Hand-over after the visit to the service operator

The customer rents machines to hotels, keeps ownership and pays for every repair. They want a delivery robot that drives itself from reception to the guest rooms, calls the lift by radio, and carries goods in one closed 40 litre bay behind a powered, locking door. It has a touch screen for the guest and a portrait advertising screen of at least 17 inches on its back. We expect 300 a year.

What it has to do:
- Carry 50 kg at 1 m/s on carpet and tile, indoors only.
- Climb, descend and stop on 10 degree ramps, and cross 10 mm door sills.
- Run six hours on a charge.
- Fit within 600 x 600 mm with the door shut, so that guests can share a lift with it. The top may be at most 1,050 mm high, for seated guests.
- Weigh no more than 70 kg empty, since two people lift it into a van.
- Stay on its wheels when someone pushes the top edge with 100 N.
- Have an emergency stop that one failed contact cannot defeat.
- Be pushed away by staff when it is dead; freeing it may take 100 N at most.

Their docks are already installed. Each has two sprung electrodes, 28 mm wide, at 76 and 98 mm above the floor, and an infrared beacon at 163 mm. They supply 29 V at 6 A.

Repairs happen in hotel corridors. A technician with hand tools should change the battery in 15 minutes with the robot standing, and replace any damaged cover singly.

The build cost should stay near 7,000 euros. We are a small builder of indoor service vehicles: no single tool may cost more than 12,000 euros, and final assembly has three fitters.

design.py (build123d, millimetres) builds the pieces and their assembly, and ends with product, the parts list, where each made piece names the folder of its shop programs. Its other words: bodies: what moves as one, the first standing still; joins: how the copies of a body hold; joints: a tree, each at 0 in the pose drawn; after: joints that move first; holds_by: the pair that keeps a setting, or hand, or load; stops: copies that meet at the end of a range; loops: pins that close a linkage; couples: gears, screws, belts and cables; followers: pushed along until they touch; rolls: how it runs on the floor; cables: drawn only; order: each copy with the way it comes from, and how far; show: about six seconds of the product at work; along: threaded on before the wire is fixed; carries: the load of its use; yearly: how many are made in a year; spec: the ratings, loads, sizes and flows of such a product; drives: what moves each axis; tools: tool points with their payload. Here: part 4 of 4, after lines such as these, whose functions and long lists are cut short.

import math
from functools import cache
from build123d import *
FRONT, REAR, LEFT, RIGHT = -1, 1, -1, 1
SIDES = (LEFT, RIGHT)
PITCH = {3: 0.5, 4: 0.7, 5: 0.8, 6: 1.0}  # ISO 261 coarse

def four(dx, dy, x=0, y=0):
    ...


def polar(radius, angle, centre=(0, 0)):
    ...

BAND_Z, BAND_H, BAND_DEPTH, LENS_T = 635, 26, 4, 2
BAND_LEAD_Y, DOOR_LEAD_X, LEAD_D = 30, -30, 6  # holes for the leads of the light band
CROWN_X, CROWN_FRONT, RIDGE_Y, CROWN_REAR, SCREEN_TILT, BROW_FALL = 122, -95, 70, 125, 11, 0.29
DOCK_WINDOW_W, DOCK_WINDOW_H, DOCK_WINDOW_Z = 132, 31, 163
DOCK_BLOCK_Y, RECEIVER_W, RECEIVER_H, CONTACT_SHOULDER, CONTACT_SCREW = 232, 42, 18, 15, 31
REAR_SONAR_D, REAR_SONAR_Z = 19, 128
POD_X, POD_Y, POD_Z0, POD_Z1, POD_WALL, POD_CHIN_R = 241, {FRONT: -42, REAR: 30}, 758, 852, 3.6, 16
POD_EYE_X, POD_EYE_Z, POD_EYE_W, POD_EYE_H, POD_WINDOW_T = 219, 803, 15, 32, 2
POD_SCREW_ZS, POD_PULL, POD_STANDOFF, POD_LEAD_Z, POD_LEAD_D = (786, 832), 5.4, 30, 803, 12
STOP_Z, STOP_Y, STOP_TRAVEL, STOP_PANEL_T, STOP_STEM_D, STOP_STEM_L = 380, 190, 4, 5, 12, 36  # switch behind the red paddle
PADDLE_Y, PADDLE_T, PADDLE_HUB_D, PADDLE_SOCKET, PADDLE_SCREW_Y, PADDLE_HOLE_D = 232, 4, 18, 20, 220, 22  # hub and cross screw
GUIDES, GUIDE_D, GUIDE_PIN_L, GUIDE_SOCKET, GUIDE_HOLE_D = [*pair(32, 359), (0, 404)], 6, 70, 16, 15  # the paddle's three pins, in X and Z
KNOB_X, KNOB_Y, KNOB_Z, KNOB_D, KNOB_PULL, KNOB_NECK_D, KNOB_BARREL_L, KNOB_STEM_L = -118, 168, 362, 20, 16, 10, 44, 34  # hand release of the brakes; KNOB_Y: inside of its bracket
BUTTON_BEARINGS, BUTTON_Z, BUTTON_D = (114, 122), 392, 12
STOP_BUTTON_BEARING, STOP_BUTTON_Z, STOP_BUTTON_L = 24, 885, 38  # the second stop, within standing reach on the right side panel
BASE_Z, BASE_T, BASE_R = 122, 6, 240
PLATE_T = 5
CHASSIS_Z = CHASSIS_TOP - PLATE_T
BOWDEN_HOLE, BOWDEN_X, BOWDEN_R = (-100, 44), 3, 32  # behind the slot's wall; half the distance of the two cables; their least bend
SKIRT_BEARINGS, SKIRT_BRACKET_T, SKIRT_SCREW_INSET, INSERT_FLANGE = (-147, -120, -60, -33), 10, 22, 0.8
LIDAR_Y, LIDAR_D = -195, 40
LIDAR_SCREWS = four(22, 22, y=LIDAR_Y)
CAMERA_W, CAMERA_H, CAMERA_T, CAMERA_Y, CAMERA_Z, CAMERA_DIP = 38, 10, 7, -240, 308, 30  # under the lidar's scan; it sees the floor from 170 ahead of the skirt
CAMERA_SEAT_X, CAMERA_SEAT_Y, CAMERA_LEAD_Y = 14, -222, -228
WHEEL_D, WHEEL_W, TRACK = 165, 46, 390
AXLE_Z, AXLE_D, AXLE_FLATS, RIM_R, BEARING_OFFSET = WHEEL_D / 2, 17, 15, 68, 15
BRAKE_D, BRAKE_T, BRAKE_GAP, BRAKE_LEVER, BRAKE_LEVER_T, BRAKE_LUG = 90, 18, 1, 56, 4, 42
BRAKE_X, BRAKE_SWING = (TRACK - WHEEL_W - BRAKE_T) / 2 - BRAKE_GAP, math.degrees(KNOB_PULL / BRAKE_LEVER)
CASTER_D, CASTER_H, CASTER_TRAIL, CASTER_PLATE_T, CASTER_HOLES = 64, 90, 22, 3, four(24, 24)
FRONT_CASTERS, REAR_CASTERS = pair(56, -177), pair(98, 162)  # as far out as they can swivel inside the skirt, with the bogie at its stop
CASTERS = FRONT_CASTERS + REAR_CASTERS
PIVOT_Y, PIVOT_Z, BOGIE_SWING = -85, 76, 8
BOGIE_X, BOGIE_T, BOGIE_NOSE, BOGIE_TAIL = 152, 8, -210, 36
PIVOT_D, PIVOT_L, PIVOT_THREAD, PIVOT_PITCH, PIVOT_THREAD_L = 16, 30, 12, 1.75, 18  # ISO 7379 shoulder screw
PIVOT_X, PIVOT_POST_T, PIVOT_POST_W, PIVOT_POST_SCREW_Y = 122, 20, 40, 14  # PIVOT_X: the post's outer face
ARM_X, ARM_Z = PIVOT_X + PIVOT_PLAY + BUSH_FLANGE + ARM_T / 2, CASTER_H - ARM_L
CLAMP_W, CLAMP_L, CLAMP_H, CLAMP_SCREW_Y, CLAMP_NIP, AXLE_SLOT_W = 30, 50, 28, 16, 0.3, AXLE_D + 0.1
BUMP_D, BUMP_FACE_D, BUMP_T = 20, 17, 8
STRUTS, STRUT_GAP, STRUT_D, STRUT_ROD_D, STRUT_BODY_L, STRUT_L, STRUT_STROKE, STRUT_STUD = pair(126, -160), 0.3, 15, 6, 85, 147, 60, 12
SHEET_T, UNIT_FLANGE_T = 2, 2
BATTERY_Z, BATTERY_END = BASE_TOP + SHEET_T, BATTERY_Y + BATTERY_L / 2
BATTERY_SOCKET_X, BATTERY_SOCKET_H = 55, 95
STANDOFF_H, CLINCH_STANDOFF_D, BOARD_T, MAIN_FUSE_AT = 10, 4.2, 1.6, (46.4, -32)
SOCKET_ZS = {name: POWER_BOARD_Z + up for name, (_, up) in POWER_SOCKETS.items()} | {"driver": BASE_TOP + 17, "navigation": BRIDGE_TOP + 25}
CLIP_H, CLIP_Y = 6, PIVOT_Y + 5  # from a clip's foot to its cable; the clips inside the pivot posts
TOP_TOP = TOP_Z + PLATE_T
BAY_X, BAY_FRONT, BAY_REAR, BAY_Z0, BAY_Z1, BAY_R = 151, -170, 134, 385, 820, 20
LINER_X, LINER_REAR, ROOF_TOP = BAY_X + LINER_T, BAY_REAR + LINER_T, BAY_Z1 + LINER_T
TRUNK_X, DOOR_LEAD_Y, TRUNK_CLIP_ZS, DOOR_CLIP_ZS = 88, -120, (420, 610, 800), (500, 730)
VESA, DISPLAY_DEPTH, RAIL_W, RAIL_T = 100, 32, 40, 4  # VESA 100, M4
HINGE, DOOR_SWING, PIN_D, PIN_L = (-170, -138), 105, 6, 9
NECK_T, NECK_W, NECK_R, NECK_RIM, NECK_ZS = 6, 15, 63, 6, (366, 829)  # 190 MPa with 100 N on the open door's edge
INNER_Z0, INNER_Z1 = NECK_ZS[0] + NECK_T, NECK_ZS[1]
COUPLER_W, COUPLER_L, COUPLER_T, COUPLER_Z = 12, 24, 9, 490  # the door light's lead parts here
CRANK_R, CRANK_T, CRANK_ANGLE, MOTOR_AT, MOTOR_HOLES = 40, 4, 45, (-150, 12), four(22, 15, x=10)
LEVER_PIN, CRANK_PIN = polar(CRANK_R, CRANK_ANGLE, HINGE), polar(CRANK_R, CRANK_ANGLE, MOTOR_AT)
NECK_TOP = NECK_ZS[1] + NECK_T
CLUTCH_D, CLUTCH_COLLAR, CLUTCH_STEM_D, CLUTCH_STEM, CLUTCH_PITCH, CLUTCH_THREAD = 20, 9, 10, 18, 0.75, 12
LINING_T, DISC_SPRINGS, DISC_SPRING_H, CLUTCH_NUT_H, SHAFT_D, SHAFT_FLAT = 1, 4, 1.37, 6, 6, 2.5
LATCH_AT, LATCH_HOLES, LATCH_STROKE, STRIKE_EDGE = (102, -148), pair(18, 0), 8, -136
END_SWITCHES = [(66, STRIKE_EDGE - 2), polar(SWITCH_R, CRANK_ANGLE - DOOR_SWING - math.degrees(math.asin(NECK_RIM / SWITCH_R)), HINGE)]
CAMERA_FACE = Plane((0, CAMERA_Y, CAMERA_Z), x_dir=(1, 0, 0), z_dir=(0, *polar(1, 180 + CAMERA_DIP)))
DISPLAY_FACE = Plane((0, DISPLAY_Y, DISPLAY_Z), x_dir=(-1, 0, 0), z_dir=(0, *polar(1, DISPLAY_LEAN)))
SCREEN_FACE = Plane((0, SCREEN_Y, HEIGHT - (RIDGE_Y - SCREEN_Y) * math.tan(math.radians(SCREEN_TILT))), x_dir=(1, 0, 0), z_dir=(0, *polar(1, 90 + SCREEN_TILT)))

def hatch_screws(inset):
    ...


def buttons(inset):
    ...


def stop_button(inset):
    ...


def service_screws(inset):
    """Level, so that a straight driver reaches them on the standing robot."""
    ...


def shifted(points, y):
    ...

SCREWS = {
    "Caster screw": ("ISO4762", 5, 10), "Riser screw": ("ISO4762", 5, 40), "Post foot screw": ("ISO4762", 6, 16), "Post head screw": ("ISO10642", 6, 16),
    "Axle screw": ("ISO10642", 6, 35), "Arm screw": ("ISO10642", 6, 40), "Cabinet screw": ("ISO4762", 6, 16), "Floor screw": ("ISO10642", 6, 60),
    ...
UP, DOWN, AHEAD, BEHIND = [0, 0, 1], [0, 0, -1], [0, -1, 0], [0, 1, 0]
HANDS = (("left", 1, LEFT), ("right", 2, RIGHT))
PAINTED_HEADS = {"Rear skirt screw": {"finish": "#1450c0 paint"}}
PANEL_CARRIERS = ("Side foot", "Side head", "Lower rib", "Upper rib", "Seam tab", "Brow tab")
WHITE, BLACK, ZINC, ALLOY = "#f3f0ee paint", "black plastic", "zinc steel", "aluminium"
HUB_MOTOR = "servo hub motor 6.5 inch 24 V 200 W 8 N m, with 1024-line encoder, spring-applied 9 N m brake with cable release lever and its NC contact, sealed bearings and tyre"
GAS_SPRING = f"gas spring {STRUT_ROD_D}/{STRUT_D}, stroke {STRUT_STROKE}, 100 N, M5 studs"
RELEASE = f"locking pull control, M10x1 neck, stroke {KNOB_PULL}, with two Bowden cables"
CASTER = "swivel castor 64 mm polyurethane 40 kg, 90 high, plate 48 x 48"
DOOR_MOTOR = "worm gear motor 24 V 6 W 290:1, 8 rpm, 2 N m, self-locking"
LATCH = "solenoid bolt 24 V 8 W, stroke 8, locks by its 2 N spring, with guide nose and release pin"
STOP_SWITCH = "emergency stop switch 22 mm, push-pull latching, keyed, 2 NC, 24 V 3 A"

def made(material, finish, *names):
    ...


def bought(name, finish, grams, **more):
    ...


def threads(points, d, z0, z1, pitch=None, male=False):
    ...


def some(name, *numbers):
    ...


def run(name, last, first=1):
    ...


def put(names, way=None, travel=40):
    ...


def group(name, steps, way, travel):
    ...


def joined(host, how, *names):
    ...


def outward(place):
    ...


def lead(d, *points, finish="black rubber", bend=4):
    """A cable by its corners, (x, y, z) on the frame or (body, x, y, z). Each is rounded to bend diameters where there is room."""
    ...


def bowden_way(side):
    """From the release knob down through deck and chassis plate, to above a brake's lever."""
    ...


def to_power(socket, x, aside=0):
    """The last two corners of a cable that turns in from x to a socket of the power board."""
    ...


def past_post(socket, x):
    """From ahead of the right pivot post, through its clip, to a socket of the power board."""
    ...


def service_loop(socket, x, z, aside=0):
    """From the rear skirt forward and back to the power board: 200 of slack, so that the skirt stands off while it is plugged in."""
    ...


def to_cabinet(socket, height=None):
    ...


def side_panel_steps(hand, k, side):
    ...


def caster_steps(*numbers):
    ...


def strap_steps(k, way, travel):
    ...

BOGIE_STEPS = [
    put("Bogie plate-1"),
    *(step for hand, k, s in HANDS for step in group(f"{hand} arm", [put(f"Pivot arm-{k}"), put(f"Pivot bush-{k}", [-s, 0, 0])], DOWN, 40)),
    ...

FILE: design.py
CHASSIS_STEPS = [
    put("Base plate-1"),
    put(run("Chassis post", 4) + run("Pivot post", 2), UP),
    put(run("Post foot screw", 4) + run("Pivot leg", 2) + run("Bump stop", 4) + run("Caster riser", 2) + run("Skirt hanger", 4), DOWN),
    put(run("Pivot post screw", 4) + run("Hanger screw", 8), DOWN, 100),
    *caster_steps(3, 4),
    put(run("Riser screw", 8), DOWN, 130),
    *group("bogie", BOGIE_STEPS, DOWN, 220),
    *(put(f"Pivot screw-{k}", [s, 0, 0], 140) for _, k, s in HANDS),
    *(put([f"Hub stator-{k}", f"Hub rotor-{k}", f"Hub brake-{k}", f"Brake lever-{k}", f"Tyre-{k}", *some("Hub bearing", 2 * k - 1, 2 * k)], DOWN, 170) for k in (1, 2)),
    put(run("Axle clamp", 2), DOWN, 100),
    put(run("Axle screw", 4), DOWN, 100),
    {"put": run("Post clip", 2), "path": [[20, 0, 0], [0, 0, 170]]},
    {"put": run("Post clip", 8, 3), "path": [[-20, 0, 0], [0, 0, 170]]},
    *group("battery tray", [put("Battery tray-1"), {"put": run("Clinch standoff", 6), "path": [[-30, 0, 0], [0, 200, 0]]},
                            put("Power board-1", [1, 0, 0]), put(run("Board screw", 6), [1, 0, 0])], UP, 180),
    *strap_steps(1, UP, 180),
    put(run("Strap screw", 2), UP, 180),
    put("Servo driver-1", UP, 180),
    put(run("Equipment screw", 4), UP, 180),
    *group("bridge", [put("Computer bridge-1"), put(run("Clinch nut", 4), DOWN, 70)], UP, 180),
    put("Navigation computer-1", UP, 130),
    put(run("Equipment screw", 12, 5), UP, 180),
    *group("chassis plate", [
        put("Chassis plate-1"), put(run("Grommet", 3), UP), put("Lidar-1", DOWN, 60), put(run("Sensor screw", 4), UP, 50),
        *(put([f"Gas spring-{k}", f"Gas spring rod-{k}"], DOWN, 60) for k in (1, 2)), put(run("Shoe nut", 2), DOWN), put(run("Spring shoe", 2), DOWN),
    ], UP, 210),
    put(run("Post head screw", 8), UP, 60),
    put("Slot floor-1", UP),
    put(run("Slot floor screw", 4), UP, 50),
    put("Slot wall-1", UP),
    *group("depth camera", [put("Camera seat-1"), put("Depth camera-1", CAMERA_FACE.z_dir)], UP, 40),
]

BATTERY_STEPS = [put("Battery-1", BEHIND, 330), *strap_steps(2, BEHIND, 120), {"put": run("Strap screw", 4, 3), "path": [[0, 0, 20], [0, 80, 0]]}]

DOOR_STEPS = [
    put("Door skin-1"),
    put(["Lower door rail-1", "Upper door rail-1"], BEHIND, 90),
    put(run("Door insert", 6), BEHIND),
    put(run("Door insert", 9, 7), DOWN),
    put(run("Door insert", 14, 10), UP),
    put("Door LED tape-1", AHEAD, 70),
    put("Door lens-1", AHEAD, 70),
    put("Badge-1", AHEAD),
    *group("door panel", [put("Door inner panel-1"), put("Light coupler-1", AHEAD)], BEHIND, 60),
    put(run("Door panel screw", 6), BEHIND),
    *group("lower neck", [put("Gooseneck-1"), put(["Hinge bush-1", "Peg screw-1"], DOWN)], BEHIND, 60),
    *group("upper neck", [put("Gooseneck-2"), put("Hinge bush-2", UP)], BEHIND, 60),
    put("Strike-1", UP),
    put(run("Hinge screw", 3), DOWN),
    put(run("Hinge screw", 8, 4), UP),
]

DOOR_DRIVE_STEPS = [
    put("Top plate-1"),
    *group("door motor", [put(["Door motor-1", "Door motor shaft-1"]), put("Clutch hub-1", DOWN), put("Set screw-1", [1, 0, 0], 110)], UP, 40),
    put(run("Motor screw", 4), DOWN),
    *(put(name, DOWN) for name in ("Clutch lining-1", "Crank-1", "Clutch lining-2", *run("Disc spring", DISC_SPRINGS), "Clutch nut-1", "Link-1", "Link bush-2", "Link screw-2")),
    put(run("Cap pillar", 2) + run("End switch", 2) + run("Top grommet", 2), UP, 60),
    put(run("Pillar screw", 2), DOWN),
]

CABINET_STEPS = [
    put("Deck-1"),
    put([*run("Grommet", 6, 4), *run("Floor spacer", 4), "Door stop-1"], UP),
    put([*run("Deck spacer", 4), "Stand screw-1"], DOWN),
    *group("cargo floor", [put("Cargo floor-1"), put("Floor seal-1", DOWN)], UP, 40),
    put(run("Floor screw", 4), UP, 70),
    put(run("Upright", 4), UP, 60),
    put(run("Upright foot screw", 8), DOWN, 60),
    put("Liner-1", UP, 480),
    {"put": run("Liner screw", 4), "path": [[30, 0, 0], [0, 0, 450]]},
    {"put": run("Liner screw", 8, 5), "path": [[-30, 0, 0], [0, 0, 450]]},
    {"put": ["Floor bead-1"], "in_place": "poured"},
    put("Liner roof-1", UP),
    put("Roof seal-1", UP),
    put(run("Liner clip", 6), BEHIND, 100),
    put(["Side seal-1", *run("Liner clip", 8, 7)], [-1, 0, 0], 90),
    put("Side seal-2", [1, 0, 0], 90),
    *group("door drive", DOOR_DRIVE_STEPS, UP, 60),  # its clutch is set on the bench
    put(run("Upright head screw", 8), UP, 110),
    *group("door", DOOR_STEPS, AHEAD, 200),
    put("Lower hinge pin-1", DOWN, 80),
    put(["Upper hinge pin-1", "Link bush-1"], UP, 110),
    put("Link screw-1", UP, 110),
    put(["Latch solenoid-1", "Latch bolt-1"], UP, 110),
    put(["Interface computer-1", "Speaker-1", "Router-1", "Lift radio-1", *run("Standoff", 4)], UP, 100),
    put("Cabinet board-1", UP, 100),
    put(run("Unit screw", 12) + run("Board screw", 10, 7), UP, 100),
    *group("display", [put("Rear display-1"), put(run("Display rail", 2), AHEAD, 80), put(run("Display screw", 4), -DISPLAY_FACE.z_dir, 70), put("Bezel-1", BEHIND, 80)], BEHIND, 130),
    put(run("Rail foot screw", 4), DOWN, 60),
    put(run("Rail head screw", 4), UP, 100),
    *group("stop switch", [put("Switch mount-1"), put(["Stop switch-1", "Stop plunger-1"], AHEAD, 80), put("Stop switch nut-1", BEHIND), put(run("Guide bush", 3), BEHIND, 90)], BEHIND, 90),
    *group("brake release", [put("Release bracket-1"), put(["Release barrel-1", "Release knob-1", "Release nut-1"], UP)], BEHIND, 110),
    *group("hatch block", [put("Hatch block-1"), put(run("Mount insert", 2), DOWN), *(put(f"Mount insert-{k}", outward(place)) for k, place in enumerate(hatch_screws(0), 3))], BEHIND, 80),
    put(run("Mount screw", 6), DOWN, 60),
    *group("rear panel", [put("Rear panel-1"), put(["Rear foot-1", "Rear lap-1"], AHEAD, 110)], BEHIND, 100),
    put(run("Panel screw", 8, 7), DOWN, 100),
    *(step for hand in HANDS for step in side_panel_steps(*hand)),
    *group("sill", [put("Sill-1"), put("Sill foot-1", BEHIND, 70), put(run("Foot insert", 6, 5), DOWN)], AHEAD, 80),
    *group("brow", [put("Brow carrier-1"), put("Face camera-1", AHEAD), put("Brow-1", AHEAD), put("Visor-1", AHEAD)], AHEAD, 100),
    put(run("Panel screw", 6), UP, 100),
    put("Slot ceiling-1", DOWN, 100),
    put(run("Ceiling screw", 6), DOWN, 100),
    *group("hatch", [put("Hatch-1"), *(step for k, place in enumerate(buttons(0), 1) for step in (put(f"Button-{k}", outward(place)), put(f"Button nut-{k}", -outward(place))))], BEHIND, 90),
    *(put(f"Hatch screw-{k}", outward(place), 60) for k, place in enumerate(hatch_screws(0), 1)),
    *group("paddle", [put("Stop paddle-1"), put(run("Guide pin", 3), AHEAD)], BEHIND, 90),  # its pins are bonded in a jig
    put("Paddle screw-1", [1, 0, 0], 250),
    {"group": "cap", "steps": [put("Cap-1"), put(["Touch screen-1", "Sound membrane-1", "Cap hook-1"], DOWN, 80), put("Microphone ring-1", DOWN, 80)]},
    {"put": ["@cap"], "path": [[0, 18, 18 * BROW_FALL], [0, 0, 100]]},
    put(run("Cap screw", 2), UP),
]

SKIRT_STEPS = [
    *group("front skirt", [
        put("Front skirt-1"),
        put([*run("Skirt bracket", 4), "Underglow LED tape-1"], BEHIND, 260),
        put(run("Skirt insert", 4), DOWN, 70),
        *({"put": [f"Skirt lap-{k}"], "path": [[-s * 20, 0, 0], [0, 40, 0]]} for _, k, s in HANDS),
        put("Rubbing strip-1", AHEAD, 260),
    ], AHEAD, 280),
    *group("rear skirt", [
        put("Rear skirt-1"),
        put("Underglow LED tape-2", AHEAD, 260),
        *group("dock block", [put("Dock block-1"), put(run("Charging contact", 2), BEHIND), put("Terminal screw-1", DOWN), put("Terminal screw-2", UP, 100),
                              put(["Rear sonar-1", "Dock receiver-1"], BEHIND)], AHEAD, 270),
        put(["Rear strip-1", "Dock window-1"], BEHIND, 260),
    ], BEHIND, 280),
    put(run("Skirt screw", 4), DOWN, 100),
    *(put(f"Rear skirt screw-{k}", outward(place)) for k, place in enumerate(service_screws(0), 1)),
]

# Supply rails and harness
#   24 V battery, 30 A fuse   power board: surge clamp, drive relays, chassis converters, trunk (5 A fuse); the power button works the battery's own switch input
#   29 V dock, 6 A            contacts, 10 A fuse and two Schottky diodes straight to the battery: a flat or switched-off robot charges, and the contacts are dead off the dock
#   24 V drive, 20 A peak     through two relays in series, each with its coil behind one contact of the stop switch and one of the stop button, to a surge clamp and the servo driver, 2 x 15 A, which
#                             reads each hub motor's encoder through its motor lead. A third relay, its coil behind the second contact, precharges the driver through
#                             22 ohm and a 0.2 A resettable fuse, so either contact alone isolates the rail. The navigation computer reads both stop channels and the rail
#                             behind each relay; after a stop it holds all relays off until the stop is confirmed on the touch screen, and for good if one has welded
#   24 V brakes, 2 x 0.4 A    from the battery (2 A fuse) through a second pole of each drive relay, in series, and a MOSFET, or straight from the battery while the release button is held.
#                             With no supply the release knob frees them by Bowden cables; their levers' contacts then open the feed of both stop channels
#   24 V door, 2 A fuse       from the drive relays up the trunk: cabinet board, DRV8871 for the door motor (1 A)
#   24 V trunk                cabinet board: surge clamp, converters, MOSFET for the latch (0.33 A), so that a stopped robot still unlocks
#   12 V chassis, 5 A         power board: navigation computer and its fan, lidar, two underglow tapes through a MOSFET
#   5 V chassis, 2 A          power board: rear sonar and dock receiver, which reach the navigation computer by the control lead
#   12 V cabinet, 5 A         cabinet board: interface computer and its fan, which feeds both displays; end switches; light band through a MOSFET
#   5 V cabinet, 2 A          cabinet board: router, lift radio, and four pod sonars on inputs of its controller
#   USB 5 V                   depth camera from the navigation computer; face camera and microphones from the interface computer, which also drives the speaker
LANE_X, RISER_X, TRUNK_Y, LOOM_Z = PIVOT_X - PIVOT_POST_T - CLIP_H, 165, LINER_REAR + CLIP_H, 881  # beside the battery, beside the liner, behind the liner, over the top plate
DRIVER_Z, COMPUTER_Z, PLUG_Z, BOWDEN_Z = SOCKET_ZS["driver"], SOCKET_ZS["navigation"], BATTERY_Z + BATTERY_SOCKET_H, 258
DOOR_LOOP = [("door", *polar(radius, angle, HINGE), INNER_Z0 + lift)
             for radius, angle, lift in ((48, -53, -8.3), (51, -27, -2.5), (53, 10, 1.6), (48, CRANK_ANGLE, 1.6), (0, 0, 1.6), (0, 0, 25))]

CABLES = [
    # Battery, drive, brakes and charging
    lead(7, (BATTERY_SOCKET_X, BATTERY_END + 6, PLUG_Z), (BATTERY_SOCKET_X, 212, PLUG_Z), (100, 208, PLUG_Z - 5), (135, 174, PLUG_Z - 15), *to_power("battery", 135), finish="red rubber"),
    lead(7, (-13, -205, DRIVER_Z), (-13, -233, DRIVER_Z), (62, -230, SOCKET_ZS["drive"]), (LANE_X, -200, SOCKET_ZS["drive"]), *past_post("drive", 135)[1:], finish="red rubber"),
    *(lead(6, ("bogie", s * (BOGIE_X - CLAMP_W + 1), 0, AXLE_Z), ("bogie", s * LANE_X, 0, AXLE_Z), ("bogie", s * LANE_X, 10, DRIVER_Z - 6), (s * LANE_X, -60, DRIVER_Z),
           (s * LANE_X, -205, DRIVER_Z), (s * 75, -228, DRIVER_Z), (s * 43, -228, DRIVER_Z), (s * 43, -205, DRIVER_Z)) for s in SIDES),
    *(lead(3, ("bogie", s * BRAKE_X, 0, AXLE_Z + BRAKE_D / 2), ("bogie", s * BRAKE_X, 0, 150), (s * BRAKE_X, -35, 195), *way, *to_power(f"{hand} brake", 108))
      for (hand, _, s), way in zip(HANDS, ([(-LANE_X, -20, 270), (108, 14, 270), (108, 14, SOCKET_ZS["left brake"])], [(145, 10, 195), (130, 26, SOCKET_ZS["right brake"])]))),
    lead(3.5, (2, 223, 102.5), (10, 211, 102.5), (14, 211, 146), *service_loop("charge", 124, 146, 2.5), finish="red rubber"),
    lead(3.5, (0, 223, 71.5), (0, 209, 71.5), (4, 209, 142), *service_loop("charge", 128, 142, -2.5)),
    # Brake release: each casing ends on its brake's lug, near the bogie's axis, and its wire runs on to the lever
    *(lead(4, (KNOB_X + s * BOWDEN_X, KNOB_Y - KNOB_BARREL_L, KNOB_Z), *bowden_way(s), ("bogie", s * BRAKE_X, -BRAKE_LEVER, AXLE_Z + BRAKE_LUG), finish="grey rubber", bend=BOWDEN_R / 4) for s in SIDES),
    *(lead(1.2, ("knob", KNOB_X + s * BOWDEN_X, KNOB_Y - KNOB_STEM_L, KNOB_Z), *bowden_way(s), ("bogie", s * BRAKE_X, -BRAKE_LEVER, AXLE_Z + BRAKE_LUG),
           (f"{hand} brake lever", s * BRAKE_X, -BRAKE_LEVER, AXLE_Z + 5), finish="steel", bend=BOWDEN_R / 1.2) for hand, _, s in HANDS),
    # Navigation computer and its sensors
    lead(5, (70, -131, COMPUTER_Z), (LANE_X, -131, COMPUTER_Z), *past_post("computer", 120)),
    lead(5, (70, -147, COMPUTER_Z), (104, -147, COMPUTER_Z), *past_post("control", 116), finish="grey rubber"),
    lead(3, (13, -203, DRIVER_Z), (13, -215, DRIVER_Z), (13, -215, 170), (-82, -199, 170), (-82, -199, COMPUTER_Z), (-82, -163, COMPUTER_Z), (-70, -163, COMPUTER_Z), finish="grey rubber"),
    lead(4, (34, -197, 272), (100, -197, 272), (100, -163, 245), (100, -163, COMPUTER_Z), (70, -163, COMPUTER_Z), finish="blue rubber"),
    lead(3, (34, -192, 272), (55, -192, 272), *past_post("lidar", 114)),
    lead(2, tuple(CAMERA_FACE.from_local_coords((0, -2, -CAMERA_T))), (0, CAMERA_LEAD_Y + 1.5, 311), (0, CAMERA_LEAD_Y, 245), (-100, -185, 235), (-100, -147, COMPUTER_Z), (-70, -147, COMPUTER_Z)),
    lead(3, (0, 230.5, REAR_SONAR_Z), (0, 216, REAR_SONAR_Z + 3), (25, 212, 150), *service_loop("sonar", 116, 150)),
    lead(3, (0, DOCK_BLOCK_Y, DOCK_WINDOW_Z), (0, 214, DOCK_WINDOW_Z), *service_loop("dock", 120, 158)),
    # Underglow, stop switch and buttons
    lead(3, (4, -247, 46), (4, -236, 46), (4, -240, 175), (60, -215, SOCKET_ZS["front glow"]), (88, -195, SOCKET_ZS["front glow"]), *past_post("front glow", 114)),
    lead(3, (24, 245.8, 46), (24, 215, 46), (24, 215, 154), *service_loop("rear glow", 138, 154)),
    lead(4, (15, 172, STOP_Z), (93, 154, STOP_Z), (93, 154, 280), (114, 130, 268), *to_power("stop", 114), finish="yellow rubber"),
    # The stop button's lead is tied to the power trunk and ends at the stop switch, in series with its contacts
    lead(4, tuple(stop_button(STOP_BUTTON_L).position), (146, 74, 887), (138, 125, 885), (96, 143, 885), (96, 143, 412), (100, 162, STOP_Z + 9), (15, 172, STOP_Z + 9), finish="yellow rubber"),
    *(lead(3, tuple(back.position), tuple(clear.position), (*hole, 360), (*hole, 272), *end)
      for back, clear, hole, end in zip(buttons(16), buttons(30), ((-91, 155), (-96, 151)), (
          [(108, 116, 272), *to_power("release key", 108)], [(-BATTERY_SOCKET_X, 195, 258), (-BATTERY_SOCKET_X, 195, PLUG_Z), (-BATTERY_SOCKET_X, BATTERY_END + 6, PLUG_Z)]))),
    # Trunks: power on the right, Ethernet and CAN on the left
    lead(7, *to_power("trunk", 150)[::-1], (TRUNK_X, TRUNK_Y, 283), (TRUNK_X, TRUNK_Y, 892), (TRUNK_X, 50, 892), (0, 10, 892), *to_cabinet("trunk", 892), finish="red rubber"),
    lead(5, (-70, -131, COMPUTER_Z), (-LANE_X, -131, COMPUTER_Z), (-LANE_X, 100, COMPUTER_Z), (-TRUNK_X, TRUNK_Y, COMPUTER_Z), (-TRUNK_X, TRUNK_Y, 875),
         (-10, 120, 875), (-10, 60, 875), (-28, 25, 866), (-28, -5, 863), (-6, -5, 863), finish="blue rubber"),
    # Interface computer
    lead(4, (34, -50, 863), (34, -66, 863), (10, -66, 870), (0, -66, 885), *to_cabinet("interface", 885)),
    lead(3, (14, -50, 863), (14, -60, 863), (8, -60, 884), (-30, -48, LOOM_Z), *to_cabinet("bus"), finish="grey rubber"),
    lead(4, (110, -50, 863), (110, -91, 863), (70, -91, 863), finish="blue rubber"),
    lead(5, tuple(DISPLAY_FACE.from_local_coords((0, 95, -23))), (0, 146, 860), (30, 135, LOOM_Z), (76, 120, LOOM_Z), (76, 60, 863), (76, 40, 863)),
    lead(2.5, (-31, 54, 863), (-31, 43, 863), (-12, 43, 863), (2, 52, 863), (16, 52, 863), (16, 40, 863)),
    lead(3, (0, -187.5, 856), (0, -130, 856), (40, -130, 858), (54, -128, 878), (86, -105, 880), (86, -78, 863), (86, -50, 863)),
    # The leads of the cap have 200 of slack, so that it is plugged in before it goes on
    lead(3, tuple(SCREEN_FACE.from_local_coords((56, 54, -16))), (56, 57, 921), (56, 57, 900), (56, -65, 893), (80, -65, 888), (66, 56, 884), (56, 55, 863), (56, 40, 863)),
    lead(3, (9, 81, 930), (9, 81, 910), (125, 50, 900), (125, -55, 890), (150, -55, 885), (150, 54, 870), (98, 54, 863), (98, 40, 863)),
    # Cabinet board
    lead(3, (70, -112, 863), (94, -112, 863), (94, -108, 887), (-50, -70, 887), *to_cabinet("router")),
    lead(3, (36, 64, 861), (36, 52, 861), (36, 52, 883), (-30, 5, 883), (-50, -25, 883), *to_cabinet("radio", 883)),
    lead(3, (-53, 12, 871), (-41, 12, 871), (-41, -20, 871), (-104, -24, LOOM_Z), *to_cabinet("motor")),
    lead(3, (102, -133, 865), (102, -119, 865), (75, -121, 883), (-30, -124, 883), *to_cabinet("latch", 878)),
    lead(3, (*END_SWITCHES[0], 863), (*END_SWITCHES[0], 878), (40, -116, 883), *to_cabinet("shut", 883)),
    lead(3, (*END_SWITCHES[1], 863), (*END_SWITCHES[1], 876), *to_cabinet("open")),
    *(lead(2.5, (s * POD_EYE_X, POD_Y[end] - end * 14, POD_EYE_Z), (s * POD_EYE_X, end * 2, POD_EYE_Z), (s * (168 - end * 2), end * 2, POD_EYE_Z), (s * (168 - end * 2), -23, 825),
           (s * (168 - end * 2), -23, 885 - 2 * s * end), *to_cabinet(f"{hand} pod", 885 - 2 * s * end)) for hand, _, s in HANDS for end in (FRONT, REAR)),
    *(lead(3, (s * 179, BAND_LEAD_Y, BAND_Z), (s * RISER_X, BAND_LEAD_Y, BAND_Z), (s * RISER_X, -29, 720), (s * RISER_X, -29, LOOM_Z), *to_cabinet(f"{hand} light")) for hand, _, s in HANDS),
    # The door light's lead is tied along the lower gooseneck, and twists where it rises on the hinge's axis
    # Inside the door it parts at a coupler, with slack above it to lift the inner panel off
    lead(2.5, ("door", DOOR_LEAD_X, -207.5, BAND_Z), ("door", DOOR_LEAD_X, -192, BAND_Z), ("door", 40, -188, 600), ("door", DOOR_LEAD_X, -180, 540),
         ("door", DOOR_LEAD_X, -180, COUPLER_Z + COUPLER_L / 2)),
    lead(2.5, ("door", DOOR_LEAD_X, -180, COUPLER_Z - COUPLER_L / 2), ("door", DOOR_LEAD_X, -180, 462), ("door", DOOR_LEAD_X, -204, 430),
         ("door", DOOR_LEAD_X, -204, 364), ("door", -90, -204, 364), *DOOR_LOOP,
         (*HINGE, 440), (-LINER_X - CLIP_H, DOOR_LEAD_Y, 470), (-LINER_X - CLIP_H, DOOR_LEAD_Y, 790), (-171, -82, 808), (-171, -29, 812), (-171, -29, 877), *to_cabinet("door light", 877)),
]

product = {
    "name": "Hotel delivery robot",
    "yearly": 300,
    "pieces": {
        **made("ABS", WHITE, "Front skirt", "Rear skirt", "Left panel", "Right panel", "Sill", "Brow", "Rear panel", "Hatch", "Door skin", "Bezel"),
        **made("ABS", "#1b1614 paint", "Cap"),
        **made("ABS", "#f3f0ee plastic", "Skirt lap", "Left lap", "Right lap", "Rear lap", "Seam tab", "Brow tab"),
        **made("ABS", "#b9b4b2 plastic", "Slot floor", "Slot ceiling", "Slot wall", "Liner", "Liner roof", "Skirt bracket", "Lower rib", "Upper rib"),
        **made("PC", "#b5f3ff plastic", "Door lens", "Left lens", "Right lens"),
        **made("PC", "#1450c0 plastic", "Rubbing strip", "Rear strip"),
        **made("acrylic", "#121014 plastic", "Visor", "Dock window"),
        **made("acrylic", "#0d2c48 plastic", "Badge"),
        **made("acrylic", "#5f7896 plastic", "Pod window"),
        **made("ABS", WHITE, "Left pod", "Right pod"),
        **made("ABS", "#c62828 plastic", "Stop paddle"),
        **made("PETG", "grey plastic", "Side foot", "Side head", "Sill foot", "Rear foot", "Hatch block", "Brow carrier", "Cap hook", "Lower door rail", "Upper door rail"),
        **made("PETG", BLACK, "Dock block", "Camera seat"),
        **made("mild steel S235", ZINC, "Base plate", "Skirt hanger", "Switch mount", "Release bracket", "Crank", "Link", "Strike", "Display rail"),
        **made("structural steel S355", ZINC, "Bogie plate", "Gooseneck"),
        **made("steel DC01", ZINC, "Battery tray", "Battery strap", "Computer bridge"),
        **made("aluminium 5052-H32", ALLOY, "Chassis plate", "Deck", "Cargo floor", "Top plate", "Door inner panel"),
        **made("aluminium 6061-T6", ALLOY, "Chassis post", "Pivot post", "Pivot leg", "Pivot arm", "Axle clamp", "Caster riser", "Floor spacer", "Upright", "Cap pillar"),
        **made("free-cutting steel 11SMnPb30", ZINC, "Deck spacer", "Lower hinge pin", "Upper hinge pin", "Door stop", "Clutch hub"),
        **made("brass C360", "brass", "Link bush"),
        **made("brass C260", "nickel", "Charging contact"),
        **made("acetal (POM)", "white plastic", "Pivot bush", "Hinge bush", "Guide bush", "Spring shoe"),
        **made("foam", "black foam", "Battery pad", "Side seal", "Floor seal", "Roof seal"),
        **made("phosphor bronze", "bronze", "Clutch lining"),
        **made("FR4", "green plastic", "Power board", "Cabinet board"),

        "Hub stator": bought(HUB_MOTOR, "copper", 1450),
        "Hub rotor": bought(HUB_MOTOR, "dark grey paint", 1500),
        "Hub brake": bought(HUB_MOTOR, "blackened steel", 715),
        "Brake lever": bought(HUB_MOTOR, ZINC, 35),
        "Hub bearing": bought(HUB_MOTOR, "steel", 40),
        "Tyre": bought(HUB_MOTOR, "black rubber", 370),

        "Pivot screw": bought("shoulder screw ISO 7379 16 x 30, M12", "blackened steel", 98, material="steel", threads=threads([(0, 0)], PIVOT_THREAD, 0, -PIVOT_THREAD_L, PIVOT_PITCH, True)),
        "Bump stop": bought(f"rubber buffer {BUMP_D} x {BUMP_T} with M5 stud, 70 Shore A", "black rubber", 6, threads=threads([(0, 0)], 5, 0, BASE_T - 0.5, male=True)),
        "Gas spring": bought(GAS_SPRING, "black paint", 55, threads=threads([(0, 0)], 5, 0, PLATE_T, male=True)),
        "Gas spring rod": bought(GAS_SPRING, "chrome", 22, threads=threads([(0, 0)], 5, -STRUT_L, -STRUT_L - STRUT_STUD, male=True)),
        "Shoe nut": {"bought": "ISO4035 M5"},
        "Release barrel": bought(RELEASE, "nickel", 50, threads=threads([(0, 0)], KNOB_NECK_D, 0, 10, 1, True)),
        "Release knob": bought(RELEASE, "#f3f0ee plastic", 20),
        "Release nut": bought(RELEASE, "nickel", 3, threads=threads([(0, 0)], KNOB_NECK_D, 0, 4, 1)),
        "Guide pin": {"bought": f"ISO2338 {GUIDE_D}x{GUIDE_PIN_L}"},
        "Caster plate": bought(CASTER, ZINC, 130),
        "Caster fork": bought(CASTER, "dark grey paint", 130),
        "Caster wheel": bought(CASTER, "#30363c plastic", 90),
        "Door motor": bought(DOOR_MOTOR, ZINC, 350, threads=threads(MOTOR_HOLES, 3, 0, 7)),
        "Door motor shaft": bought(DOOR_MOTOR, "steel", 10),
        "Latch solenoid": bought(LATCH, ZINC, 85),
        "Latch bolt": bought(LATCH, "steel", 15),
        "End switch": bought("inductive proximity switch M8x1, NPN, 10 to 30 V, 4 mm range", "nickel", 12, threads=threads([(0, 0)], 8, 0, -15, 1, True)),
        "Stop switch": bought(STOP_SWITCH, BLACK, 40, threads=threads([(0, 0)], 22, 0, 9, 1, True)),
        "Stop plunger": bought(STOP_SWITCH, "#c62828 plastic", 6,
                               threads=[{"male": False, "d": 3, "pitch": PITCH[3], "from": [STOP_STEM_D / 2, 0, PADDLE_SCREW_Y - STOP_Y], "to": [-STOP_STEM_D / 2, 0, PADDLE_SCREW_Y - STOP_Y]}]),
        "Stop switch nut": bought("panel nut M22x1", BLACK, 2, threads=threads([(0, 0)], 22, 0, 4, 1)),
        "Button": bought("push button 12 mm, momentary, 36 V 2 A", "#dcdcdc plastic", 6, threads=threads([(0, 0)], BUTTON_D, 0, -12, 0.75, True)),
        "Button nut": bought("panel nut M12x0.75", "nickel", 1, threads=threads([(0, 0)], BUTTON_D, 0, 2.5, 0.75)),
        "Stop button": bought("emergency stop button 22 mm, one-piece, 40 mm mushroom head, latching, twist to release, 2 NC, 24 V 3 A, with plug", "#c62828 plastic", 45,
                              threads=threads([(0, 0)], 22, 0, -20, 1, True)),
        "Stop button nut": bought("panel nut M22x1", BLACK, 2, threads=threads([(0, 0)], 22, 0, 4, 1)),
        "Light coupler": bought("self-adhesive two-pole lead coupler, a socket at each end, 12 V 1 A", BLACK, 3),
        "Battery": bought("lithium battery pack 24 V 30 Ah, 40 A BMS with protection, thermistor and switch input, wakes on charge", "#1e63b8 plastic", 6500),
        "Servo driver": bought("dual hub servo driver 24 V, 2 x 15 A, CAN", "dark grey paint", 450),
        "Navigation computer": bought("navigation computer 12 V 25 W with IMU, CAN, heat sink and fan", ALLOY, 750),
        "Interface computer": bought("Android interface computer 12 V 10 W, two display outputs, CAN, heat sink and fan", "dark grey paint", 300),
        "Router": bought("Wi-Fi and 4G router 5 V 3 W with two antennas", BLACK, 70),
        "Lift radio": bought("lift control radio 5 V 1 W with antenna", BLACK, 45),
        "Speaker": bought("boxed speaker 4 ohm 5 W", BLACK, 110),
        "Microphone ring": bought("six-channel microphone ring, USB 5 V 0.5 W", "green plastic", 12),
        "Lidar": bought("2D lidar 270 degrees 15 Hz, 12 V 3 W", "#0c0a0a plastic", 180, threads=threads(shifted(LIDAR_SCREWS, -LIDAR_Y), 4, 0, -8)),
        "Depth camera": bought("time-of-flight depth camera module 80 by 60 degrees, USB 5 V 1.5 W", BLACK, 6),
        "Face camera": bought("camera module 2 MP, USB 5 V 1 W", BLACK, 8),
        "Pod sonar": bought("ultrasonic sender and receiver set 40 kHz, 5 V 0.1 W", BLACK, 10),
        "Rear sonar": bought("ultrasonic transceiver 19 mm 40 kHz, 5 V 0.1 W", "#55504c plastic", 10),
        "Dock receiver": bought("infrared docking receiver 5 V 0.1 W", BLACK, 10),
        "Touch screen": bought("touch screen 10.1 inch, 12 V 4 W", "#d5e2ec plastic", 420),
        "Rear display": bought("open-frame display 19.5 inch, 12 V 18 W, VESA 100", "#e4f1f6 plastic", 2900, threads=threads(four(VESA / 2, VESA / 2), 4, -DISPLAY_DEPTH, 9 - DISPLAY_DEPTH)),
        **{f"{place} LED tape": bought(f"self-adhesive LED tape 12 V 2 W, cyan, cut to {length}", "#35d6f2 plastic", length // 20)
           for place, length in (("Door", 320), ("Left", 310), ("Right", 310), ("Underglow", 730))},
        "Grommet": bought("open grommet 26 x 5", "black rubber", 3, material="rubber"),
        "Top grommet": bought("open grommet 20 x 5", "black rubber", 2, material="rubber"),
        "Floor bead": bought("food-safe polyurethane rubber sealant", "grey rubber", 8, material="rubber"),
        "Sound membrane": bought("self-adhesive waterproof acoustic mesh, IP67, cut to 110 x 52", "black fabric", 1, material="fabric"),
        **{f"{place} clip": bought("self-adhesive nylon cable clip 14 x 14, its strap adjustable from 2 to 7 mm", BLACK, 1) for place in ("Post", "Liner")},
        **{name: bought(f"hexagon standoff M{d} x {length}, male and female", "brass", grams, threads=threads([(0, 0)], d, 0, -1.5 * d, male=True) + threads([(0, 0)], d, length, length - 2 * d))
           for name, d, length, grams in (("Standoff", 3, STANDOFF_H, 2), ("Pod standoff", 4, POD_STANDOFF, 10))},
        "Disc spring": bought("disc spring DIN 2093 A 20", "blackened steel", 2, material="spring steel"),
        "Clutch nut": bought("lock nut M10x0.75 with radial set screw, 21 across flats", "blackened steel", 14, material="steel", threads=threads([(0, 0)], CLUTCH_STEM_D, 0, CLUTCH_NUT_H, CLUTCH_PITCH)),
        "Clinch nut": {"bought": "CLINCH M4"},
        "Set screw": {"bought": "ISO4026 M4x6"},
        "Clinch standoff": {"bought": f"STANDOFF M3x{SHEET_T + STANDOFF_H}"},
        **{f"{place} insert": {"bought": "INSERT M4x6"} for place in ("Door", "Pod", "Foot", "Mount")},
        "Skirt insert": bought("flanged knurled heat-set insert M4 x 6, flange 8", "brass", 0.6, material="brass", threads=threads([(0, 0)], 4, INSERT_FLANGE, -6)),
        **{name: {"bought": f"{standard} M{d}x{length}", **PAINTED_HEADS.get(name, {})} for name, (standard, d, length) in SCREWS.items()},
        "Cap screw": {"bought": "ISO10642 M6x16", "finish": "blackened steel"},
    },
    "bodies": {
        "frame": ["Base plate-1"],
        "bogie": ["Bogie plate-1", *run("Arm screw", 4), *run("Axle screw", 4), *run("Caster screw", 8),
                  *(copy for name in ("Pivot arm", "Pivot bush", "Hub stator", "Hub brake", "Axle clamp", "Caster plate") for copy in run(name, 2))],
        # Each bearing's inner ring stays with the axle
        **{f"{hand} wheel": [f"Hub rotor-{k}", f"Tyre-{k}", *some("Hub bearing", 2 * k - 1, 2 * k)] for hand, k, _ in HANDS},
        **{f"{hand} brake lever": [f"Brake lever-{k}"] for hand, k, _ in HANDS},
        **{f"{hand} shoe": [f"Gas spring rod-{k}", f"Spring shoe-{k}", f"Shoe nut-{k}"] for hand, k, _ in HANDS},
        **{f"caster fork {k}": [f"Caster fork-{k}"] for k in range(1, 5)},
        **{f"caster wheel {k}": [f"Caster wheel-{k}"] for k in range(1, 5)},
        "door": ["Door skin-1", "Door LED tape-1", "Door lens-1", "Badge-1", "Lower door rail-1", "Upper door rail-1", "Door inner panel-1", "Light coupler-1", "Strike-1", "Link bush-1", "Link screw-1",
                 "Peg screw-1", *run("Door insert", 14), *run("Door panel screw", 6), *run("Gooseneck", 2), *run("Hinge bush", 2), *run("Hinge screw", 8)],
        # Hub and crank turn as one up to 2 N m, and slip on the linings beyond it
        "crank": ["Door motor shaft-1", "Clutch hub-1", "Set screw-1", "Crank-1", "Clutch nut-1", "Link bush-2", "Link screw-2", *run("Disc spring", DISC_SPRINGS), *run("Clutch lining", 2)],
        "link": ["Link-1"],
        "bolt": ["Latch bolt-1"],
        "paddle": ["Stop plunger-1", "Stop paddle-1", "Paddle screw-1", *run("Guide pin", 3)],
        "knob": ["Release knob-1"],
    },
    "joins": [
        *([f"Pivot bush-{k}", f"Pivot arm-{k}", "press"] for k in (1, 2)),
        *joined("Battery tray-1", "press", *run("Clinch standoff", 6)),
        *joined("Computer bridge-1", "press", *run("Clinch nut", 4)),
        *([f"Hinge bush-{k}", f"Gooseneck-{k}", "press"] for k in (1, 2)),
        *joined("Switch mount-1", "press", *run("Guide bush", 3)),
        # Pads, seals, membrane, clips and LED tapes are self-adhesive, and lenses, screens and bezel sit on bonding tape; the rest is glued
        *joined("Pivot post-1", "glue", *run("Post clip", 2)),
        *joined("Pivot post-2", "glue", *run("Post clip", 8, 3)),
        *joined("Stop paddle-1", "glue", *run("Guide pin", 3)),
        *([f"Battery pad-{k}", f"Battery strap-{k}", "glue"] for k in (1, 2)),
        *joined("Slot floor-1", "glue", "Slot wall-1", "Camera seat-1"),
        *joined("Camera seat-1", "glue", "Depth camera-1"),
        *joined("Front skirt-1", "glue", *run("Skirt bracket", 4), "Underglow LED tape-1", "Rubbing strip-1", *run("Skirt lap", 2)),
        *joined("Rear skirt-1", "glue", "Underglow LED tape-2", "Rear strip-1", "Dock window-1", "Dock block-1"),
        *joined("Dock block-1", "glue", "Rear sonar-1", "Dock receiver-1", *run("Charging contact", 2)),
        *joined("Liner-1", "glue", "Liner roof-1", "Floor bead-1", *run("Side seal", 2), *run("Liner clip", 8)),
        *joined("Liner roof-1", "glue", "Roof seal-1"),
        *joined("Cargo floor-1", "glue", "Floor seal-1", "Floor bead-1"),
        *joined("Door skin-1", "glue", "Lower door rail-1", "Upper door rail-1", "Door LED tape-1", "Badge-1"),
        *joined("Door LED tape-1", "glue", "Door lens-1"),
        *joined("Door inner panel-1", "glue", "Light coupler-1"),
        *(join for name, k in (("Left", 1), ("Right", 2)) for join in [
            *joined(f"{name} panel-1", "glue", f"{name} lap-1", f"{name} LED tape-1", *(f"{piece}-{k}" for piece in PANEL_CARRIERS)),
            *joined(f"{name} LED tape-1", "glue", f"{name} lens-1"),
            *joined(f"{name} pod-1", "glue", *some("Pod window", 2 * k - 1, 2 * k), *some("Pod sonar", 2 * k - 1, 2 * k)),
        ]),
        *joined("Sill-1", "glue", "Sill foot-1"),
        *joined("Brow-1", "glue", "Brow carrier-1", "Visor-1"),
        *joined("Brow carrier-1", "glue", "Face camera-1"),
        *joined("Rear panel-1", "glue", "Rear foot-1", "Rear lap-1"),
        *joined("Rear display-1", "glue", "Bezel-1"),
        *joined("Cap-1", "glue", "Touch screen-1", "Sound membrane-1", "Cap hook-1"),
        *joined("Sound membrane-1", "glue", "Microphone ring-1"),
        # The knurled inserts are pressed in hot and melt their seats
        *joined("Left pod-1", "press", *some("Pod insert", 1, 2)),
        *joined("Right pod-1", "press", *some("Pod insert", 3, 4)),
        *joined("Side foot-1", "press", *some("Foot insert", 1, 3)),
        *joined("Side foot-2", "press", *some("Foot insert", 2, 4)),
        *([f"Skirt insert-{k}", f"Skirt bracket-{k}", "press"] for k in range(1, 5)),
        *joined("Lower door rail-1", "press", *run("Door insert", 3), *run("Door insert", 9, 7)),
        *joined("Upper door rail-1", "press", *run("Door insert", 6, 4), *run("Door insert", 14, 10)),
        *joined("Sill foot-1", "press", *run("Foot insert", 6, 5)),
        *joined("Hatch block-1", "press", *run("Mount insert", 4)),
    ],
    "joints": [
        {"name": "bogie", "type": "hinge", "on": "frame", "moves": "bogie", "at": [ARM_X, PIVOT_Y, PIVOT_Z], "axis": [1, 0, 0], "range": [-BOGIE_SWING, BOGIE_SWING],
         "holds_by": "load"},  # the floor sets it: it rocks only on a sill, a ramp's foot or its crest
        *({"name": f"{hand} gas spring", "type": "slide", "on": "frame", "moves": f"{hand} shoe", "at": [*at, CHASSIS_Z - STRUT_BODY_L], "axis": UP, "range": [0, STRUT_STROKE]}
          for (hand, _, _), at in zip(HANDS, STRUTS)),
        {"name": "brake release", "type": "slide", "on": "frame", "moves": "knob", "at": [KNOB_X, KNOB_Y, KNOB_Z], "axis": BEHIND, "range": [0, KNOB_PULL], "holds_by": ["Release barrel-1", "Release knob-1"]},
        *({"name": f"{hand} brake lever", "type": "hinge", "on": "bogie", "moves": f"{hand} brake lever", "at": [s * BRAKE_X, 0, AXLE_Z], "axis": [-1, 0, 0], "range": [0, BRAKE_SWING]} for hand, _, s in HANDS),
        *({"name": f"{hand} wheel", "type": "hinge", "on": "bogie", "moves": f"{hand} wheel", "at": [s * TRACK / 2, 0, AXLE_Z], "axis": [1, 0, 0]} for hand, _, s in HANDS),
        *({"name": f"caster swivel {k}", "type": "hinge", "on": "bogie" if at in FRONT_CASTERS else "frame", "moves": f"caster fork {k}", "at": [*at, CASTER_H - 10], "axis": UP}
          for k, at in enumerate(CASTERS, 1)),
        *({"name": f"caster axle {k}", "type": "hinge", "on": f"caster fork {k}", "moves": f"caster wheel {k}", "at": [x, y + CASTER_TRAIL, CASTER_D / 2], "axis": [1, 0, 0]} for k, (x, y) in enumerate(CASTERS, 1)),
        {"name": "latch", "type": "slide", "on": "frame", "moves": "bolt", "at": [*LATCH_AT, TOP_TOP], "axis": UP, "range": [0, LATCH_STROKE]},
        {"name": "door crank", "type": "hinge", "on": "frame", "moves": "crank", "at": [*MOTOR_AT, TOP_TOP], "axis": DOWN, "range": [0, DOOR_SWING], "after": {"latch": LATCH_STROKE}},
        {"name": "door", "type": "hinge", "on": "frame", "moves": "door", "at": [*HINGE, NECK_ZS[0]], "axis": DOWN, "range": [0, DOOR_SWING], "after": {"latch": LATCH_STROKE}},
        {"name": "door link", "type": "hinge", "on": "crank", "moves": "link", "at": [*CRANK_PIN, NECK_TOP + 2], "axis": UP},
        {"name": "stop", "type": "slide", "on": "frame", "moves": "paddle", "at": [0, STOP_Y, STOP_Z], "axis": AHEAD, "range": [0, STOP_TRAVEL], "holds_by": ["Stop switch-1", "Stop plunger-1"]},
    ],
    "loops": [{"between": ["link", "door"], "at": [*LEVER_PIN, NECK_TOP + 2], "axis": UP}],
    "couples": [{"follows": f"{hand} brake lever", "drive": "brake release", "ratio": BRAKE_SWING / KNOB_PULL, "cable": True} for hand, _, _ in HANDS],
    "followers": [{"joint": f"{hand} gas spring", "between": [f"Spring shoe-{k}", "Bogie plate-1"], "toward": -1} for hand, k, _ in HANDS],
    "stops": [
        {"joint": "stop", "at": STOP_TRAVEL, "between": ["Stop paddle-1", "Guide bush-1"]},
        {"joint": "bogie", "at": -BOGIE_SWING, "between": ["Bogie plate-1", "Bump stop-1"]},
        {"joint": "bogie", "at": BOGIE_SWING, "between": ["Bogie plate-1", "Bump stop-3"]},
        {"joint": "door", "at": DOOR_SWING, "between": ["Peg screw-1", "Door stop-1"]},
    ],
    # It also turns, down to on the spot, by the difference of its wheels' speeds
    "rolls": {"along": AHEAD, "wheels": [*([f"{hand} wheel", f"Tyre-{k}"] for hand, k, _ in HANDS), *([f"caster axle {k}", f"Caster wheel-{k}"] for k in range(1, 5))]},
    "drives": [
        *({"joint": f"{hand} wheel", "by": [f"Hub stator-{k}", f"Hub rotor-{k}"], "rated": 8, "peak": 15, "speed": 834, "brake": True}
          for hand, k, _ in HANDS),  # 139 rpm, 1.2 m/s; fully laden on 10 degrees each wheel needs 7.7 N m
        {"joint": "door crank", "by": ["Door motor-1", "Door motor shaft-1"], "rated": 1.5, "peak": 2, "speed": 45},  # the clutch slips at 2 N m
        {"joint": "latch", "by": ["Latch solenoid-1", "Latch bolt-1"], "rated": 5, "peak": 10, "speed": 80},  # the coil only lifts; a spring in the unit drops the bolt
    ],
    "tools": [{"on": "Cargo floor-1", "at": [0, (BAY_FRONT + BAY_REAR) / 2, BAY_Z0], "payload_kg": 50}],
    "carries": [{"on": ["Cargo floor-1"], "newtons": 490}],
    "cables": CABLES,
    # Cables are laid and plugged in as their units go on
    "order": [*CHASSIS_STEPS, *group("cabinet", CABINET_STEPS, UP, 100), put(run("Cabinet screw", 4), DOWN, 320), *BATTERY_STEPS, *SKIRT_STEPS],
    "show": [
        {"light": True, "seconds": 0.3},
        {"move": {"roll": 500}, "seconds": 1.1},
        {"move": {"latch": LATCH_STROKE}, "seconds": 0.2},
        {"move": {"door crank": DOOR_SWING}, "seconds": 2.4},
        {"move": {"door crank": 0}, "seconds": 2.4},
        {"move": {"latch": 0}, "seconds": 0.2},
        {"move": {"roll": 460, **{f"caster swivel {k}": 180 for k in range(1, 5)}}, "seconds": 0.4},
        {"move": {"roll": 0}, "seconds": 1},
    ],
    "spec": {"size": [510, 520, 930], "grams": 55000, "volts": 24, "watts": 115, "run_hours": 6,
             "work": [{"drive": "door crank", "by": "motor", "out": "door", "travel": DOOR_SWING, "newtons": 1200, "rated": 1500}]},
}
